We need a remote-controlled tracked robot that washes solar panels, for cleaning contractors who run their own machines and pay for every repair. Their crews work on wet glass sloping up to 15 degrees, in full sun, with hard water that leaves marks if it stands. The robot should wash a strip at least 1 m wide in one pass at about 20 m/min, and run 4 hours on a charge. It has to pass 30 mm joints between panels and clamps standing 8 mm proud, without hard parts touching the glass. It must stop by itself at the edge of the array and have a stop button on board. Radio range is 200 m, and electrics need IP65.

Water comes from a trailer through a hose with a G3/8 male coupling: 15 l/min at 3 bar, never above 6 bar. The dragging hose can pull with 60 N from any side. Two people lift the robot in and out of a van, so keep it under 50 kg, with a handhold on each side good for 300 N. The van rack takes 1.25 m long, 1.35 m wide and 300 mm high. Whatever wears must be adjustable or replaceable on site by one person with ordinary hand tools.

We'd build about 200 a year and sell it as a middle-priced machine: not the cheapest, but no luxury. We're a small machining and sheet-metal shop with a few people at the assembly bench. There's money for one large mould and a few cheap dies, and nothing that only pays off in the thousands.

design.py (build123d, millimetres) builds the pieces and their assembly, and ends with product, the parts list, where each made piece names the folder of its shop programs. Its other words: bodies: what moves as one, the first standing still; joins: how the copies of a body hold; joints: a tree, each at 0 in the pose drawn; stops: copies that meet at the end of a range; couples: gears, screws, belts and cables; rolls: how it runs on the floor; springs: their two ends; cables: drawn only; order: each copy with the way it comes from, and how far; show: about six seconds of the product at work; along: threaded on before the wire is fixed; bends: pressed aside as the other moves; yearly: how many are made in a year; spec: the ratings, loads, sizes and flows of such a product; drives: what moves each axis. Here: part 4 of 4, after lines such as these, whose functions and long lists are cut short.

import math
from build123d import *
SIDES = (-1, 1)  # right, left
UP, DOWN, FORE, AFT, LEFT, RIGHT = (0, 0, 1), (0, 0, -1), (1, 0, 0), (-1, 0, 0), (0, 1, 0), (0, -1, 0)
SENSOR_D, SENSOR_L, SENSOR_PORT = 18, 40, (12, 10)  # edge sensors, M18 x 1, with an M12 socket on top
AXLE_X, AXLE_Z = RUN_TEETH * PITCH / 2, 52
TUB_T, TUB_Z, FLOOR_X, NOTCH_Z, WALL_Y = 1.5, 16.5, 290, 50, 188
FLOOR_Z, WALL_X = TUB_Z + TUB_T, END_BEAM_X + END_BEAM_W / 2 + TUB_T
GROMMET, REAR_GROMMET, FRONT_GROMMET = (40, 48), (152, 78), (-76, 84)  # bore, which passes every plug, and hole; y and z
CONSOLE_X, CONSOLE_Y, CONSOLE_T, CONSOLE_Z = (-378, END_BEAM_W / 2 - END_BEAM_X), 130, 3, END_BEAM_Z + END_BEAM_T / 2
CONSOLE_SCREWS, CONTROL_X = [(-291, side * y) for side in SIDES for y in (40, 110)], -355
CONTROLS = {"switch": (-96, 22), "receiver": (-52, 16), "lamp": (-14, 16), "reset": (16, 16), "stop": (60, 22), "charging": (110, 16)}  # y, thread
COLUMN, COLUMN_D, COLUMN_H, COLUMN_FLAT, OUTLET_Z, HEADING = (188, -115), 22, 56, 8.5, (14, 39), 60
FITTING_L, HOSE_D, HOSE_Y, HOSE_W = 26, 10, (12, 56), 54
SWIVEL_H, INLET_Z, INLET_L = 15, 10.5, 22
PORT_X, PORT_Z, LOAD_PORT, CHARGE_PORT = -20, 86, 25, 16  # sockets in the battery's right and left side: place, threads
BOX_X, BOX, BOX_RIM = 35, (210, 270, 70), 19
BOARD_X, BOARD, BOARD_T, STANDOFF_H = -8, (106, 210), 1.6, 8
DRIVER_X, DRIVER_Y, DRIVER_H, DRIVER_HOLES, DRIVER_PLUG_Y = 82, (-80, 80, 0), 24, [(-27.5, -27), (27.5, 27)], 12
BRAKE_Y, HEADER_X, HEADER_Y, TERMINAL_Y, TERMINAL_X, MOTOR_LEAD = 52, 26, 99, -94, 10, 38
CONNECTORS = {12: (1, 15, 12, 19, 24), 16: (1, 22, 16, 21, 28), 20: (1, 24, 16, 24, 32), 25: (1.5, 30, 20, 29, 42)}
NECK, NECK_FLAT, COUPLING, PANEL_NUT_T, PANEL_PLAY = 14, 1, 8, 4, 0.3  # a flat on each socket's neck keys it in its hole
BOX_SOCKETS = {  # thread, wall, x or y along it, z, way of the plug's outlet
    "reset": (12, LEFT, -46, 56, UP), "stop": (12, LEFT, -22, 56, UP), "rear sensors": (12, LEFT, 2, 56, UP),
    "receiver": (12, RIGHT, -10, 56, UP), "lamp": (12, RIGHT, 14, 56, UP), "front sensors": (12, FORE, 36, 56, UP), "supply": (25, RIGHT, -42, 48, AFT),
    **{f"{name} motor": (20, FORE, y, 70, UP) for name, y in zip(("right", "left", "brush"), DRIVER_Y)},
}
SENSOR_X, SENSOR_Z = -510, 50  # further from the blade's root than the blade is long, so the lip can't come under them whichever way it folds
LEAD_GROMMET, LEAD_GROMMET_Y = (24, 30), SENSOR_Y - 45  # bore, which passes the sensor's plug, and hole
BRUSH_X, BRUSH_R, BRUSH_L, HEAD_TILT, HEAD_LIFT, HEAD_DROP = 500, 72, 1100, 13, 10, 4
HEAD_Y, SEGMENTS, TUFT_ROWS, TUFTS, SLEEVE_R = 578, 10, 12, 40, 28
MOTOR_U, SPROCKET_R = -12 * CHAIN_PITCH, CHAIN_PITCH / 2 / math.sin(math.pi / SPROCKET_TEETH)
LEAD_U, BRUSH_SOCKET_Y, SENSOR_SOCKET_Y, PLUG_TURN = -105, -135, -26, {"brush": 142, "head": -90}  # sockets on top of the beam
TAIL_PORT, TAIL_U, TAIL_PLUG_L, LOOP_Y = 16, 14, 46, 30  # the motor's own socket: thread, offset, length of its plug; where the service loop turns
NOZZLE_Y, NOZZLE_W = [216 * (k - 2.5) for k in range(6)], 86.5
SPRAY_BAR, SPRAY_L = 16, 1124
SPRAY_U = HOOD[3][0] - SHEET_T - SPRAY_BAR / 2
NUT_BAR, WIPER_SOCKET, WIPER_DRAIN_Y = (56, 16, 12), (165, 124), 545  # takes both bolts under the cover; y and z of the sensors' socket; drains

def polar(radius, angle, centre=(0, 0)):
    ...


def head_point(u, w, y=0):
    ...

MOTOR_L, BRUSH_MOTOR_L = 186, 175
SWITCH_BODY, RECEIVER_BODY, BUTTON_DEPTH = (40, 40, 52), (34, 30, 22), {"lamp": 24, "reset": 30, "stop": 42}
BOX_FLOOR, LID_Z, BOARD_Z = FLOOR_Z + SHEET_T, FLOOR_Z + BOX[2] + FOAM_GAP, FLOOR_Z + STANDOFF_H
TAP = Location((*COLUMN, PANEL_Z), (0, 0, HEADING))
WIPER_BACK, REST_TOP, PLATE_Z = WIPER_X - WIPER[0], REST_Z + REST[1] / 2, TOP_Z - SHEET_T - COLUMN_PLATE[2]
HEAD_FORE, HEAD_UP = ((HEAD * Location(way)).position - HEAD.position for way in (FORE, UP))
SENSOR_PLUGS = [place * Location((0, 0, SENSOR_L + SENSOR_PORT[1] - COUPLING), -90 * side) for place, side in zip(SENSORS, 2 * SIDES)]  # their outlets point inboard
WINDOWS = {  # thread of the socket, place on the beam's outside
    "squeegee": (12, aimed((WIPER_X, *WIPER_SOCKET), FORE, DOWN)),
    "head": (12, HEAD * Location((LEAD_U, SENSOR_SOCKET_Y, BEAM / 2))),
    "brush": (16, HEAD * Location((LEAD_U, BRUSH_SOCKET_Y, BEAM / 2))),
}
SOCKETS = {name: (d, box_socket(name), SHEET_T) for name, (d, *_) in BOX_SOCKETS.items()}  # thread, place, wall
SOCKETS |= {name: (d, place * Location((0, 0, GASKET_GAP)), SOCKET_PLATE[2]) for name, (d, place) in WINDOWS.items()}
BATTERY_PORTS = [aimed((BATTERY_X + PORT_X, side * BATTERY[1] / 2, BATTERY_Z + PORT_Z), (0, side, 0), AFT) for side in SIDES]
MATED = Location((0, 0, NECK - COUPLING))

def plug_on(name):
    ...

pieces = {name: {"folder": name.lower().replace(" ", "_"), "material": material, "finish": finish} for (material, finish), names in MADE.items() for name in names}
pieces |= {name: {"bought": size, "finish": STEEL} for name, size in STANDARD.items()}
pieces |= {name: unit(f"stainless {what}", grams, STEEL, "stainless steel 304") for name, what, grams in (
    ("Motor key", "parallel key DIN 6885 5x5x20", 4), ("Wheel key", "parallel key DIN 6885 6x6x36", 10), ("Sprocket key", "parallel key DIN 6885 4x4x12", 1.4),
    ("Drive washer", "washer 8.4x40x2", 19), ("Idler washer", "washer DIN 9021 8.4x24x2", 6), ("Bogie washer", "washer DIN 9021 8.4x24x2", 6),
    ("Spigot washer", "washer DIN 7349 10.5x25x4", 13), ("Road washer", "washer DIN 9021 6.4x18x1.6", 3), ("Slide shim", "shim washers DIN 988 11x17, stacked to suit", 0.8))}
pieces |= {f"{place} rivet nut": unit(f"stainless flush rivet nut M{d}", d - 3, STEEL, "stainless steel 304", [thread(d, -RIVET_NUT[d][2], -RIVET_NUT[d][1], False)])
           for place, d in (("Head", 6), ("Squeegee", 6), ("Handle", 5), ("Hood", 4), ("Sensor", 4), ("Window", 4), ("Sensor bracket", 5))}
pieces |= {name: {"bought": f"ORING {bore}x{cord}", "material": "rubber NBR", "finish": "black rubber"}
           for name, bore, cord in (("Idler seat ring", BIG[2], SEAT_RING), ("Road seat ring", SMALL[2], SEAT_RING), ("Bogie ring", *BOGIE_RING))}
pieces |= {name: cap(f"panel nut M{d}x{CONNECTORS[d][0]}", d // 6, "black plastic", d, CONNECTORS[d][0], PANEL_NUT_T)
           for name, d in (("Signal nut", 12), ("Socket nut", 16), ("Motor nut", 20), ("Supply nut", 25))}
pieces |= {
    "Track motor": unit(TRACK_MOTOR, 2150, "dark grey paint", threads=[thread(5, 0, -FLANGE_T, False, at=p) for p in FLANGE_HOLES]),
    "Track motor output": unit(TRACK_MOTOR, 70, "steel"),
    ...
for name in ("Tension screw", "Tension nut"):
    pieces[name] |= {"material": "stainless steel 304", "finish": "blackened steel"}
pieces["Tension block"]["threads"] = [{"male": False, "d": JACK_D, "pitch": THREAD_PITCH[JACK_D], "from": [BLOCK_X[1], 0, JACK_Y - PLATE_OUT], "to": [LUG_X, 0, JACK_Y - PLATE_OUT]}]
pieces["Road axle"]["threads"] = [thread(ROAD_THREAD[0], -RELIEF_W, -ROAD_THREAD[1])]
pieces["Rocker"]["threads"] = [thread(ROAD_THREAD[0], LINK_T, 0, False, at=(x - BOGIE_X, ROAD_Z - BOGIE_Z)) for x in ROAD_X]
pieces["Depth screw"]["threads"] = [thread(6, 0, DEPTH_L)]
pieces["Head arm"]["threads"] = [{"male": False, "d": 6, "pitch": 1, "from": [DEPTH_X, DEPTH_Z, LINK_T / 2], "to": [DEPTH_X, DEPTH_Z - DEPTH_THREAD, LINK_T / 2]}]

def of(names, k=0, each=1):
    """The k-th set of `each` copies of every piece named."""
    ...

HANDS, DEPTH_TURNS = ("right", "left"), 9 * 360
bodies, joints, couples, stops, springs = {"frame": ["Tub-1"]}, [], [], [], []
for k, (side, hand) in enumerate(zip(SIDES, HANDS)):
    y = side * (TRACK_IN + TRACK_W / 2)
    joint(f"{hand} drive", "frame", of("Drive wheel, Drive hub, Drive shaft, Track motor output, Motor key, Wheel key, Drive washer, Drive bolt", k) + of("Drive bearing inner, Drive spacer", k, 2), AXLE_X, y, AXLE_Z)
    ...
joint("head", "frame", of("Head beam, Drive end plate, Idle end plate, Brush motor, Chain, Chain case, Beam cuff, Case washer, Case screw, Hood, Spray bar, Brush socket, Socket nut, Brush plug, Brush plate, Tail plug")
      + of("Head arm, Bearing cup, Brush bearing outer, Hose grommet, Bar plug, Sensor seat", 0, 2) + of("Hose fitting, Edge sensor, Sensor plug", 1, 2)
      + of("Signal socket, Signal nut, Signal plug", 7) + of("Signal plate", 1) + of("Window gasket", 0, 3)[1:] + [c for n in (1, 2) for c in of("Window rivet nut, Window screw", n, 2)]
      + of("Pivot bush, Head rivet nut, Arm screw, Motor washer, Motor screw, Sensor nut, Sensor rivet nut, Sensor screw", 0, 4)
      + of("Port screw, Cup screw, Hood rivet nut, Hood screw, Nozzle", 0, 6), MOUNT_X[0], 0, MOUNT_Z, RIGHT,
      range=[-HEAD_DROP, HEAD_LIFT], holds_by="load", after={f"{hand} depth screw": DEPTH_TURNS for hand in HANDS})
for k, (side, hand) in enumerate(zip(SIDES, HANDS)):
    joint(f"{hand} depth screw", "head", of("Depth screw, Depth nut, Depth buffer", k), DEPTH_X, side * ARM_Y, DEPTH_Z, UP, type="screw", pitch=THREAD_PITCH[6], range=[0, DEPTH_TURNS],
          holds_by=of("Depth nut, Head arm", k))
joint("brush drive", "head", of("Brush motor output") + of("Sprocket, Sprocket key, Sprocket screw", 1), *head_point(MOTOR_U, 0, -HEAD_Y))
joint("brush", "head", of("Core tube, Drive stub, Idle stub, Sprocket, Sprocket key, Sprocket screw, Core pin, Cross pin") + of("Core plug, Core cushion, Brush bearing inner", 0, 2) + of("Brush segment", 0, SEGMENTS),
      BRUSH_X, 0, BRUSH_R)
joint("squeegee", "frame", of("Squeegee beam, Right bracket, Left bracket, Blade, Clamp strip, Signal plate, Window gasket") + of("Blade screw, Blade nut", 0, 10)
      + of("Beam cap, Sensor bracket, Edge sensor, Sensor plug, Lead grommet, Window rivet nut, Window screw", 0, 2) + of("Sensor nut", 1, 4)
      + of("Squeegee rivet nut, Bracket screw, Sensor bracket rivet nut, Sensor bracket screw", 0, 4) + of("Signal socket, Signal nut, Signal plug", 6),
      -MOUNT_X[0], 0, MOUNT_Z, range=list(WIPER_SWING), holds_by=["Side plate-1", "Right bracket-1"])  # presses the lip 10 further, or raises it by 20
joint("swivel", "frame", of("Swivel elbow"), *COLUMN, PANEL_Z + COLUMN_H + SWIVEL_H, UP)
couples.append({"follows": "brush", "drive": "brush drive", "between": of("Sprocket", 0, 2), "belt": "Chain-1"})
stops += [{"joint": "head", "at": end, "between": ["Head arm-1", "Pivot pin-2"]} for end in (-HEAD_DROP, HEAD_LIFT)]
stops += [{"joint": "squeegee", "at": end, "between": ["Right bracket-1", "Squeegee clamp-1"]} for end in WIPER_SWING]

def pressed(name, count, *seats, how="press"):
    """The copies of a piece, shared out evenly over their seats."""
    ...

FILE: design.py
joins = [
    *pressed("Drive bearing inner", 4, *of("Drive shaft", 0, 2)), *pressed("Drive bearing outer", 4, *of("Drive housing", 0, 2)), *pressed("Shaft seal", 2, *of("Drive housing", 0, 2)),
    *pressed("Idler bearing outer", 4, *of("Idler wheel", 0, 2)), *pressed("Road bearing outer", 8, *of("Road wheel", 0, 4)), *pressed("Foot pin", 2, *of("Idler slide", 0, 2)),
    *pressed("Brush bearing inner", 2, *of("Drive stub, Idle stub")), ["Core pin-1", "Core plug-1", "press"], ["Cross pin-1", "Core plug-2", "press"], ["Core plug-1", "Core tube-1", "glue"],
    *pressed("Pivot bush", 4, *of("Head arm", 0, 2)), *pressed("Bogie bush", 2, *of("Rocker", 0, 2)), *pressed("Bogie stop", 2, *of("Side plate", 0, 2)), *pressed("Drive hub", 2, *of("Drive wheel", 0, 2)),
    # Studs, standoffs and panel nuts clinch themselves: the sheet flows into an undercut that isn't drawn
    *pressed("Floor stud", 8, "Battery tray-1", "Control box-1"),
    *pressed("Driver stud", 6, "Control box-1"), *pressed("Standoff", 6, "Control box-1"), *pressed("Lid standoff", 10, "Control box-1"),
    *pressed("Panel nut", 4, "Cover-1"), *pressed("Panel stud", 6, "Top panel-1"), *pressed("Beam cap", 2, "Squeegee beam-1", how="glue"), *pressed("Handle cap", 4, *of("Handle bar", 0, 2), how="glue"),
    *pressed("Handle rivet nut", 8, *of("Handle bar", 0, 2), how="crimp"), *pressed("Sensor rivet nut", 4, "Head beam-1", how="crimp"),
    *pressed("Window rivet nut", 6, "Squeegee beam-1", "Head beam-1", "Head beam-1", how="crimp"), *pressed("Sensor bracket rivet nut", 4, "Squeegee beam-1", how="crimp"),
    *pressed("Head rivet nut", 4, "Head beam-1", how="crimp"), *pressed("Hood rivet nut", 6, "Head beam-1", how="crimp"), *pressed("Squeegee rivet nut", 4, "Squeegee beam-1", how="crimp"),
    *pressed("Track", 2, *of("Track cord", 0, 2), how="overmould"), *pressed("Battery pad", 2, "Battery tray-1", how="glue"), ["Beam cuff-1", "Head beam-1", "glue"],
    *pressed("Drive bolt", 2, *of("Drive shaft", 0, 2), how="glue"),  # threadlocker, as the drive reverses
    ["Battery strap-1", "Battery tray-1", "tie"],  # closed by hook and loop
]


# ---------------------------------------------------------------- cables and hoses
def run(body, d, *points):
    """A way through these corners, each rounded to more than three diameters."""
    points = [Vector(p) for p in points]
    ways = [(b - a).normalized() for a, b in zip(points, points[1:])]
    through = [(points[0], ways[0])]
    for corner, before, after in zip(points[1:], ways, ways[1:]):
        back = 3.4 * d * math.tan(math.radians(before.get_angle(after) / 2))
        through += [(corner - before * back, before), (corner + after * back, after)]
    return [[body, [round(v, 2) for v in p], [round(v, 3) for v in way]] for p, way in through + [(points[-1], ways[-1])]]


def cable(d, *points, finish="black rubber"):
    return {"d": d, "finish": finish, "through": run("frame", d, *points)}


def lead_of(plug, d, beyond=0):
    """Where the lead leaves an angled plug at that place, or that far beyond."""
    return tuple((plug * Location((CONNECTORS[d][4] + beyond, 0, CONNECTORS[d][3]))).position)


def outlet(name, beyond=0):
    """The same for the plug on that socket."""
    battery = {"load": (BATTERY_PORTS[0] * MATED, LOAD_PORT), "charge": (BATTERY_PORTS[1] * MATED, CHARGE_PORT)}
    return lead_of(*(battery.get(name) or (plug_on(name), SOCKETS[name][0])), beyond)


def behind(name, beyond=0):
    """Where the lead leaves the back of that socket, or that far beyond."""
    d, place, _ = SOCKETS[name]
    return tuple((place * Location((0, 0, -CONNECTORS[d][2] - beyond))).position)


def from_console(name, depth, y, z):
    """Down from a control, across to a grommet and through the rear wall."""
    return [(CONTROL_X, CONTROLS[name][0], CONSOLE_Z - depth), (CONTROL_X, CONTROLS[name][0], z), (CONTROL_X, y, z), (-FLOOR_X, y, z)]


def into_box(name, rise):
    """The last stretch of a lead that comes from behind and turns down into its plug."""
    _, y, z = outlet(name, rise)
    return [(BOX_X - BOX[0] / 2, y, z), outlet(name, rise), outlet(name)]


def hose(z, y, *over):
    mouth = [tuple((TAP * Location((COLUMN_FLAT + FITTING_L + out, 0, z))).position) for out in (-16, 20)]
    end = SPRAY_U - SPRAY_BAR / 2 - FITTING_L
    inside = [head_point(u, w, y) for u, w in ((-96, HOSE_W - 5), (-68, HOSE_W + 5), (end - 17, NOZZLE_W), (end + 16, NOZZLE_W))]
    return {"d": HOSE_D, "finish": "black rubber", "through": run("frame", HOSE_D, mouth[0], *over) + run("head", HOSE_D, *inside)}


# Rails: the battery gives 25.2 V, 60 A, and is charged from the console's socket through its own 10 A port.
#   Battery, 63 A main switch, 2 x 6 mm2 cable and terminals J1, J18 carry the 49 A of all motors at their peak, and 23 A at their rating.
#   Each driver, 16 A at its peak, has its own 20 A fuse and 30 A relay, K1 to K3; a diode returns braking current to the battery.
#   Before the relays close, Q5 precharges the drivers from the safe rail for 0.3 s, each through a 45 ohm PTC, which shuts itself off on a short. If the rails don't rise, there is no start.
#   1 A fuse F4 feeds the 24 V control rail (0.3 A), and converter U1 the 5 V rail (0.1 A) from it.
#   3 A fuse F5, the stop button (J16) and K4 feed the safe rail (0.8 A). Only the reset button (J12) pulls K4 in, which then holds itself, so releasing the stop starts nothing.
# The safe rail feeds the coils of K1 to K3, the precharge, the drivers' enable inputs and both brakes; no motor can feed it. So the stop button cuts the drives and sets the brakes by itself.
#   At an edge or when the radio is lost, Q1 opens the relays and, through Q6, drops the enable inputs, and Q2 sets the brakes; the precharge is off, so nothing feeds the drivers.
#   The controller reads the safe rail and the drivers' rails: it needs a new start after a stop, and refuses it if a relay has welded.
# Right, left and brush motor: drivers 1, 2, 3; supply J2 to J4 (2.5 mm2), signals J5 to J7; phases, Hall sensors and brake share one 7 mm cable to each motor.
# Brakes: J8, J9 behind their own 1 A fuse F6. Rear and front pair of edge sensors: J10, J11. Receiver: J14. Lamp: J15, switched by Q3.
PAD_Z, DRIVER_TOP, ARCH_Z = BOARD_Z + BOARD_T, BOX_FLOOR + DRIVER_H, 72  # the drivers' leads arch down onto their plugs
SWITCH_SIDE, LANE_Y, RISER_X = CONTROLS["switch"][0] - SWITCH_BODY[1] / 2, REAR_GROMMET[0], WALL_X + 23
TAIL_Y = BRUSH_MOTOR_L + NECK - COUPLING + TAIL_PLUG_L - HEAD_Y
cables = [
    cable(10, (CONTROL_X, SWITCH_SIDE, 91), (CONTROL_X, -LANE_Y, 91), (-FLOOR_X, -LANE_Y, 91), outlet("load", 14), outlet("load"), finish="red rubber"),
    cable(10, (CONTROL_X, SWITCH_SIDE, 80), (CONTROL_X, -LANE_Y, 80), (-190, -LANE_Y, 80), outlet("supply", 26), outlet("supply"), finish="red rubber"),
    cable(6, *from_console("charging", CONNECTORS[16][2], LANE_Y, 89), outlet("charge", 14), outlet("charge"), finish="red rubber"),
    cable(4, *from_console("receiver", RECEIVER_BODY[2], 6 - LANE_Y, 68), (-260, -132, 68), (-180, -132, 68), (-120, -132, 100), *into_box("receiver", 20)),
    cable(4, *from_console("lamp", BUTTON_DEPTH["lamp"] - CONSOLE_T, -LANE_Y, 62), (-260, -138, 62), (-190, -138, 62), (-125, -138, 106), *into_box("lamp", 26)),
    cable(4, *from_console("reset", BUTTON_DEPTH["reset"] - CONSOLE_T, LANE_Y, 63), (-170, LANE_Y, 63), *into_box("reset", 18)),
    cable(4, *from_console("stop", BUTTON_DEPTH["stop"] - CONSOLE_T, LANE_Y - 6, 70), (-176, LANE_Y - 6, 70), *into_box("stop", 24)),
    {"d": 4, "finish": "black rubber", "through": [
        *run("squeegee", 4, outlet("squeegee"), outlet("squeegee", 3)),
        *run("frame", 4, (-WALL_X - 8, WIPER_SOCKET[0], 80), (-182, WIPER_SOCKET[0], 80), *into_box("rear sensors", 30))]},
    {"d": 7, "finish": "black rubber", "through": [
        *run("frame", 7, outlet("brush motor"), outlet("brush motor", 26), (225, -30, 128), (280, -86, FRONT_GROMMET[1]), (RISER_X, -86, FRONT_GROMMET[1]), (RISER_X, -86, 130)),
        *run("head", 7, outlet("brush", 3), outlet("brush"))]},
    {"d": 4, "finish": "black rubber", "through": [
        *run("frame", 4, outlet("front sensors"), outlet("front sensors", 34), (235, 0, 114), (290, -66, FRONT_GROMMET[1]), (RISER_X, -66, FRONT_GROMMET[1]), (RISER_X, -66, 112)),
        *run("head", 4, head_point(LEAD_U - 18, 58, -66), outlet("head", 14), outlet("head"))]},
    # The service loop lets the motor and its plug come 90 out of the beam's end
    {"d": 7, "finish": "black rubber", "through": run("head", 7, behind("brush"), behind("brush", 25), *(head_point(MOTOR_U + u, w, y) for u, w, y in (
        (26, -4, BRUSH_SOCKET_Y + 70), (26, -4, LOOP_Y), (-24, -16, LOOP_Y), (-24, -16, TAIL_Y + 130), (TAIL_U, 0, TAIL_Y + 25), (TAIL_U, 0, TAIL_Y))))},
    hose(OUTLET_Z[0], HOSE_Y[0], (264, HOSE_Y[0], 190), (305, HOSE_Y[0], 167)),
    hose(OUTLET_Z[1], HOSE_Y[1], (250, -14, 219), (300, HOSE_Y[1] - 18, 190), (330, HOSE_Y[1], 166)),
]
for k, (side, hand) in enumerate(zip(SIDES, HANDS)):
    # The sensors' socket in each beam has two tails, each with its plug, and with the slack to plug it on outside the beam
    rear, front = (lead_of(place, SENSOR_PORT[0]) for place in SENSOR_PLUGS[k::2])
    rear_tail, front_tail = ([Vector(behind(name, beyond)) + Vector(0, side * 3, 0) for beyond in (14, 0)] for name in ("squeegee", "head"))
    grommet_y, lead_z = side * LEAD_GROMMET_Y, WIPER_SOCKET[1]
    motor_y, (socket_x, _, socket_z), lug_x = side * DRIVER_Y[1], behind(f"{hand} motor"), BOX_SOCKETS["supply"][2] + side * TERMINAL_X
    cables += [
        {"d": 4, "finish": "black rubber", "through": run(
            "squeegee", 4, rear, (SENSOR_X, grommet_y, rear[2]), (WIPER_BACK - 20, grommet_y, lead_z), (rear_tail[0].X, grommet_y, lead_z), *rear_tail)},
        {"d": 4, "finish": "black rubber", "through": run("head", 4, front, (front[0], side * 220, front[2]), *(head_point(u, w, side * y) for u, w, y in (
            (-101, 26, 220), (-101, 26, 270), (-101, -3, 270), (-101, -3, 200), (-122, 10, 150), (-122, 10, 90))), *front_tail)},
        cable(7, outlet(f"{hand} motor"), outlet(f"{hand} motor", 26), (AXLE_X, motor_y, outlet(f"{hand} motor", 26)[2]), (AXLE_X, motor_y, AXLE_Z + MOTOR_LEAD)),
        cable(3, (HEADER_X, side * BRAKE_Y, PAD_Z), (HEADER_X, side * BRAKE_Y, socket_z), (85, side * BRAKE_Y, socket_z), (110, motor_y - side * 7, socket_z), (socket_x, motor_y - side * 7, socket_z)),
        cable(4.5, (lug_x, behind("supply")[1], PAD_Z + 13), (lug_x, TERMINAL_Y, PAD_Z + 13), finish=("black rubber", "red rubber")[k]),  # ring lugs on the terminals
    ]
for name, y in zip(("right", "left", "brush"), DRIVER_Y):
    cables += [cable(d, (HEADER_X, y + dy, PAD_Z), (HEADER_X, y + dy, ARCH_Z), (DRIVER_X - 16, y + dy, ARCH_Z), (DRIVER_X - 16, y + dy, DRIVER_TOP), finish=finish)
               for dy, d, finish in ((-DRIVER_PLUG_Y, 4.5, "red rubber"), (DRIVER_PLUG_Y, 4, "grey rubber"))]
    cables.append(cable(7, (DRIVER_X + 14, y, DRIVER_TOP), (DRIVER_X + 14, y, behind(f"{name} motor")[2]), behind(f"{name} motor")))
for name, (d, wall, at, z, _) in BOX_SOCKETS.items():
    if d == 12:
        header = (HEADER_X, at) if wall == FORE else (at, wall[1] * HEADER_Y)
        cables.append(cable(4, behind(name), (*header, z), (*header, PAD_Z), finish="grey rubber"))


# ---------------------------------------------------------------- order of assembly
def put(copies, way=UP, travel=60):
    return {"put": copies if isinstance(copies, list) else [copies], "from": [round(v, 5) for v in way], "travel": travel}


def first(copy):
    return {"put": [copy]}


def group(name, *steps):
    return {"group": name, "steps": list(steps)}


def each_side(names, each=1, travel=60, inside=False):
    return [put(of(names, k, each), (0, -side if inside else side, 0), travel) for k, side in enumerate(SIDES)]


def bearing(place, n, way, travel=40):
    return put(of(f"{place} bearing inner, {place} bearing outer", n), way, travel)


def seat_rings(place, n, side):
    return [put(of(f"{place} seat ring", 2 * n + k), (0, end * side, 0), 20) for k, end in enumerate(SIDES)]


def at_box(*kinds):
    """The copies of these kinds of connector piece on the control box, each with the normal of its wall."""
    names, count, found = {12: "Signal", 20: "Motor", 25: "Supply"}, {}, []
    for d, wall, *_ in BOX_SOCKETS.values():
        count[d] = count.get(d, 0) + 1
        found += [(f"{names[d]} {kind}-{count[d]}", -Vector(wall) if kind == "socket" else Vector(wall)) for kind in kinds]
    return found


def window(name, way):
    """The socket's leads go in at the window, plugs first, and are drawn to their openings on a cord; then its plate is screwed on."""
    n = list(WINDOWS).index(name)
    return [put(of("Window rivet nut", n, 2), way), put(of("Window gasket", n), way), put(f"@{name} socket", way), put(of("Window screw", n, 2), way)]


order = [
    first("Tub-1"), put(of("Wall grommet", 0, 2), AFT, 20), put("Wall grommet-3", FORE, 20), put(of("Floor beam", 0, 2), UP, 130), put(of("Floor screw", 0, 6), DOWN),
    put(of("End beam", 0, 2)), put(of("Wall screw", 0, 3), AFT), put(of("Wall screw", 1, 3), FORE),
]
for k, (side, hand) in enumerate(zip(SIDES, HANDS)):
    out, back = (0, side, 0), (0, -side, 0)
    order += [
        group(f"{hand} slide", first(f"Idler slide-{k + 1}"), put(of("Foot pin", k), out)),
        # The spring goes on at its free length, and the jack screw presses it only once the track is on; it is drawn as set
        group(f"{hand} axle", first(f"Idler axle-{k + 1}"), put(of("Seat stud", k), FORE), put(of("Spring seat", 2 * k), FORE), put(of("Tension spring", k), FORE), put(of("Spring seat", 2 * k + 1), FORE)),
        group(f"{hand} jack", first(f"Tension screw-{k + 1}"), put(of("Tension nut", k), AFT, 90)),
        group(f"{hand} side", first(f"Side plate-{k + 1}"), put(of("Slide liner", 2 * k), back), put(of("Slide bush", k, 2), back), put(of("Slide liner", 2 * k + 1), out),
              put(of("Slide shim", k, 2), out), put(f"@{hand} slide", out), put(of("Slide screw", k), back), put(of("Tension block", k), out), put(of("Block screw", k, 2), out),
              put(f"@{hand} axle", out), put(of("Axle clamp screw", k), back), put(f"@{hand} jack", FORE, 70),
              put(of("Bogie stop", k), out), put(of("Bogie pin", k), out), put(of("Spigot washer", k), back), put(of("Bogie screw", k), back)),
        put(f"@{hand} side", out), put(of("End beam screw", k, 4), out), put(of("Cross screw", k, 3)[:2], out),
        group(f"{hand} idler", first(f"Idler wheel-{k + 1}"), *seat_rings("Idler", k, side), bearing("Idler", 2 * k, back), put(of("Idler spacer", k), out, 90), bearing("Idler", 2 * k + 1, out)),
        put(f"@{hand} idler", out, 100), put(of("Idler washer", k), out), put(of("Idler bolt", k), out), put(of("Bogie ring", k, 2), out),
        group(f"{hand} rocker", first(f"Rocker-{k + 1}"), put(of("Bogie bush", k), back), put(of("Axle washer", k, 2), out), put(of("Road axle", k, 2), out)),
        put(f"@{hand} rocker", out), put(of("Bogie washer", k), out, 130), put(of("Bogie end screw", k), out, 130),
    ]
    for n in (2 * k, 2 * k + 1):
        order += [group(f"road wheel {n + 1}", first(f"Road wheel-{n + 1}"), *seat_rings("Road", n, side), bearing("Road", 2 * n, back), put(of("Road spacer", n), out, 90), bearing("Road", 2 * n + 1, out)),
                  put(f"@road wheel {n + 1}", out, 100), put(of("Road washer", n), out), put(of("Road wheel bolt", n), out)]
    order += [
        group(f"{hand} motor", {"put": of("Track motor, Track motor output", k)}, put(of("Motor key", k), FORE, 20)),
        {"put": [f"@{hand} motor"], "path": [[0, -side * 33, 0], [0, 0, 140]]},
        group(f"{hand} housing", first(f"Drive housing-{k + 1}"), bearing("Drive", 2 * k, out, 60), put(of("Drive shaft", k), back, 130), put(of("Drive spacer", 2 * k), out, 90),
              bearing("Drive", 2 * k + 1, out, 80), put(of("Circlip", k), out), put(of("Drive spacer", 2 * k + 1), out), put(of("Shaft seal", k), out), put(of("Wheel key", k), FORE, 20)),
        put(f"@{hand} housing", out), put(of("Housing screw", k, 4), out, 130),
        group(f"{hand} wheel", first(f"Drive wheel-{k + 1}"), put(of("Drive hub", k), back, 90)), put(f"@{hand} wheel", out, 100),
        *[put(of(name, k), out) for name in ("Drive washer", "Drive bolt")], put(of("Bolt boss", k, 4), out),
        group(f"{hand} depth screw", first(f"Depth screw-{k + 1}"), put(of("Depth nut", k), DOWN, 70)),
        group(f"{hand} arm", first(f"Head arm-{k + 1}"), put(of("Pivot bush", 2 * k), back), put(of("Pivot bush", 2 * k + 1), out),
              put(f"@{hand} depth screw", UP, 70), put(of("Depth buffer", k), DOWN, 20)),
        group(f"{hand} front sensor", first(f"Sensor seat-{k + 1}"), put(of("Edge sensor", k + 2), DOWN), put(of("Sensor nut", 2 * k), DOWN), put(of("Sensor nut", 2 * k + 1)),
              put(of("Sensor plug", k + 2))),
        group(f"{hand} rear sensor", first(f"Sensor bracket-{k + 1}"), put(of("Edge sensor", k)), put(of("Sensor nut", 2 * k + 4), DOWN), put(of("Sensor nut", 2 * k + 5))),
    ]
order += [
    group("tray", first("Battery tray-1"), put(of("Floor stud", 0, 4)), put(of("Battery pad", 0, 2))), put("@tray", UP, 130),
    # The box is wired to its sockets, tested and closed on the bench
    group("box", first("Control box-1"), put(of("Floor stud", 1, 4), UP, 90), put(of("Driver stud, Standoff", 0, 6), DOWN), put(of("Lid standoff", 0, 10), DOWN, 90),
          *[put(copy, way, 20) for copy, way in at_box("socket", "nut")],
          put(of("Motor driver", 0, 3), UP, 90), put(of("Driver nut", 0, 6), UP, 90), put("Control board-1", UP, 90), put(of("Board screw", 0, 6), UP, 90),
          put("Box gasket-1"), put("Box lid-1"), put(of("Lid screw", 0, 10))),
    put("@box", UP, 130), put(of("Floor nut", 0, 8), DOWN), *[{"put": [copy], "path": [list(way * 16), [0, 0, 120]]} for copy, way in at_box("plug")],
    put("Tie rod-1"), put("Cross screw-3", RIGHT), put("Cross screw-6", LEFT),
]
order += [
    *[group(f"{name} socket", first(plate), put(socket, -way, 20), put(nut, way, 20)) for name, plate, socket, nut, way in (
        ("brush", "Brush plate-1", "Brush socket-1", "Socket nut-1", HEAD_UP), ("head", "Signal plate-2", "Signal socket-8", "Signal nut-8", HEAD_UP),
        ("squeegee", "Signal plate-1", "Signal socket-7", "Signal nut-7", Vector(FORE)))],
    group("idle end", first("Core plug-2"), put("Idle stub-1", LEFT, 100), put("Cross pin-1", HEAD_FORE)),
    group("roller", first("Core tube-1"), put("Core cushion-1", RIGHT), put("Core plug-1", RIGHT), put("Drive stub-1", RIGHT, 100), put("Core pin-1", HEAD_FORE),
          *[put(of("Brush segment", n), LEFT, BRUSH_L + 20 - n * BRUSH_L // SEGMENTS) for n in range(SEGMENTS)], put("Core cushion-2", LEFT), put("@idle end", LEFT),
          put("Bearing cup-1", RIGHT), bearing("Brush", 0, RIGHT, 60), put("Bearing cup-2", LEFT), bearing("Brush", 1, LEFT)),
    group("spray bar", first("Spray bar-1"), *each_side("Bar plug")),
    group("hood", first("Hood-1"), put(of("Hose grommet", 0, 2), -HEAD_FORE, 20), put("@spray bar", LEFT, 1200), put(of("Nozzle", 0, 6), HEAD_FORE), put(of("Hose fitting", 1, 2), -HEAD_FORE, 15)),
    group("brush motor", first("Drive end plate-1"), put(of("Brush motor, Brush motor output"), LEFT), put(of("Motor washer", 0, 4), RIGHT), put(of("Motor screw", 0, 4), RIGHT),
          put("Tail plug-1", LEFT)),  # plugged on just outside the beam's end

    group("head", first("Head beam-1"), put(of("Head rivet nut", 0, 4), -HEAD_UP), put(of("Hood rivet nut", 0, 6), HEAD_FORE),
          *window("brush", HEAD_UP), *window("head", HEAD_UP), put(of("Sensor rivet nut", 0, 4), -HEAD_UP),
          *[{"put": [f"@{hand} front sensor"], "path": [[0, 0, -33], [0, side * 8.5, 0], [0, 0, -40]]} for side, hand in zip(SIDES, HANDS)], put(of("Sensor screw", 0, 4), -HEAD_UP),
          put("@hood", HEAD_FORE), put(of("Hood screw", 0, 6), HEAD_FORE, 120),
          put("@right arm", -HEAD_UP), put("@left arm", -HEAD_UP), put(of("Arm screw", 0, 4), -HEAD_UP), put("Idle end plate-1", LEFT), put(of("Port screw", 1, 3), LEFT),
          {"put": ["@roller"], "path": [[0, -5, 0], [round(v) for v in HEAD_FORE * 100 - HEAD_UP * 130]]}, put("@brush motor", RIGHT, 250), put(of("Port screw", 0, 3), RIGHT), *each_side("Cup screw", 3),
          put(of("Sprocket key", 0, 2), HEAD_FORE, 20), put(of("Sprocket", 0, 2), RIGHT), put(of("Sprocket screw", 0, 2), HEAD_FORE, 20),
          {"put": ["Chain-1"], "in_place": "wound"},  # closed with its connecting link, then tightened by sliding the motor
          put("Beam cuff-1", HEAD_UP), put("Chain case-1", RIGHT), put("Case washer-1", RIGHT), put("Case screw-1", RIGHT)),
    {"put": ["@head"], "path": [[0, 0, -7.5], [200, 0, 0]]},
    *each_side("Pivot pin", 2, 25, inside=True), *each_side("Head bolt", 2), put(of("Head rest", 0, 2), DOWN, 30), *each_side("Rest screw", 2), put(["Brush plug-1", "Signal plug-8"], HEAD_UP),
    group("squeegee", first("Squeegee beam-1"), put(of("Squeegee rivet nut", 0, 4), FORE), put(of("Sensor bracket rivet nut", 0, 4), AFT), *window("squeegee", FORE), put(of("Lead grommet", 0, 2), AFT, 20),
          *each_side("Beam cap"), put("Blade-1", AFT), put("Clamp strip-1", AFT), put(of("Blade screw", 0, 10), AFT), put(of("Blade nut", 0, 10), FORE),
          *[put(f"@{hand} rear sensor", AFT) for hand in HANDS], put(of("Sensor bracket screw", 0, 4), AFT), put(of("Sensor plug", 0, 2)),
          put(of("Right bracket, Left bracket"), FORE), put(of("Bracket screw", 0, 4), FORE)),
    {"put": ["@squeegee"], "path": [[0, 0, -6], [-200, 0, 0]]},
    *each_side("Nut bar", 1, 20, inside=True), *each_side("Squeegee bolt", 2), *each_side("Squeegee clamp, Squeegee lock"),
    *each_side("Squeegee washer, Slot washer", 1, 20, inside=True), *each_side("Squeegee nut, Lock nut", 1, 20, inside=True), {"put": ["Signal plug-7"], "path": [[10, 0, 0], [0, 0, 80]]},
    *[step for k, hand in enumerate(HANDS) for step in (
        group(f"{hand} handle", first(f"Handle bar-{k + 1}"), put(of("Handle rivet nut", k, 4), DOWN), put(of("Handle cap", 2 * k), AFT), put(of("Handle cap", 2 * k + 1), FORE),
              put(of("Handle post", k, 2), DOWN), put(of("Bar screw", k, 4), DOWN)), put(f"@{hand} handle", UP, 100))],
    *each_side("Post bolt", 2), *each_side("Post nut", 2, 20, inside=True), *each_side("Post screw", 4),
    *[step for k, hand in enumerate(HANDS) for step in (
        group(f"{hand} track", first(f"Track cord-{k + 1}"), {"put": of("Track", k), "in_place": "poured"}),  # moulded round its cords
        {"put": [f"@{hand} track"], "in_place": "opened"})],
    group("console", first("Console-1"), put(of("Main switch, Receiver, Charging socket"), DOWN), put(of("Stop button, Reset button, Status lamp")),
          put(of("Switch nut, Antenna") + ["Socket nut-2"]), put(["Switch nut-2", "Socket nut-3", "Socket nut-4"], DOWN), put("Socket cap-1")),
    put("@console", UP, 100), put(of("Console screw", 0, 4)),
    put("Battery-1", UP, 180), {"put": ["Battery strap-1"], "in_place": "tied"},
    *[{"put": of(name), "path": [[0, side * 10, 0], [0, 0, 80]]} for side, name in zip(SIDES, ("Battery plug", "Charging plug"))],
    group("panel", first("Top panel-1"), put(of("Panel stud", 0, 6))),
    group("cover", first("Cover-1"), put(of("Panel nut", 0, 4), DOWN, 80), put("@panel"), put(of("Stud nut", 0, 6), DOWN, 80), put(of("Panel screw", 0, 4)), put("Water column-1"),
          put("Column plate-1", DOWN, 80), put("Column nut-1", DOWN, 80), put(of("Hose fitting", 0, 2), (*polar(1, HEADING), 0)), put(of("Swivel stem, Swivel elbow"))),
    put("@cover", UP, 80), *each_side("Cover screw", 2),
]


def travel(mm, seconds, brush, **more):
    return {"move": {"roll": mm, "brush drive": -360 * brush, **more}, "seconds": seconds, "steady": True}


product = {
    "name": "Tracked solar panel cleaning robot",
    "yearly": 200,
    "pieces": pieces,
    "bodies": bodies,
    "joins": joins,
    "joints": joints,
    "stops": stops,
    "couples": couples,
    "springs": springs,
    # The track gives as a bogie rocks, and follows its idler
    "bends": [[f"Track cord-{n // 2 + 1}", f"Road wheel-{n + 1}"] for n in range(4)] + [of(f"{name}, Idler wheel", k) for k in range(2) for name in ("Track", "Track cord")],
    # The drive wheels roll on the tracks, and these on the glass
    "rolls": {"along": [1, 0, 0], "wheels": [[f"{hand} drive", f"Drive wheel-{k + 1}"] for k, hand in enumerate(HANDS)]},
    "drives": [
        *[{"joint": f"{hand} drive", "by": of("Track motor, Track motor output", k), "rated": 14, "peak": 28, "speed": 500, "brake": True} for k, hand in enumerate(HANDS)],
        {"joint": "brush drive", "by": of("Brush motor, Brush motor output"), "rated": 5, "peak": 10, "speed": 1500},
    ],
    "cables": cables,
    "order": order,
    "show": [travel(0, 0.8, 3), travel(700, 2, 11, swivel=-60), travel(900, 0.6, 13.5, head=5), travel(1100, 0.6, 16, head=0), travel(400, 2, 24, swivel=60)],
    "spec": {
        "grams": 37000,
        "volts": 25.2, "watts": 170, "ip": 65, "run_hours": 4,  # IP65 holds for box, battery, motors, switches and every plug; the tub round them is open and drains
        "flows": [{"of": "water", "bar": 6, "bore": 5, "in": tuple((TAP * Location((2 - INLET_L, 0, COLUMN_H + SWIVEL_H + INLET_Z))).position),
                   "out": tuple((TAP * Location((COLUMN_FLAT + FITTING_L - 2, 0, z))).position)} for z in OUTLET_Z],
        "mates": [["Swivel elbow-1", "G3/8"]],
        "loads": [{"on": f"Handle bar-{k + 1}", "newtons": 300, "way": UP} for k in range(2)] + [{"on": "Swivel elbow-1", "newtons": 60, "way": AFT}, {"in": "Spray bar-1", "bar": 6}]
        + [{"joint": "right drive", "newton_metres": 28}, {"joint": "brush drive", "newton_metres": 10}],
    },
}
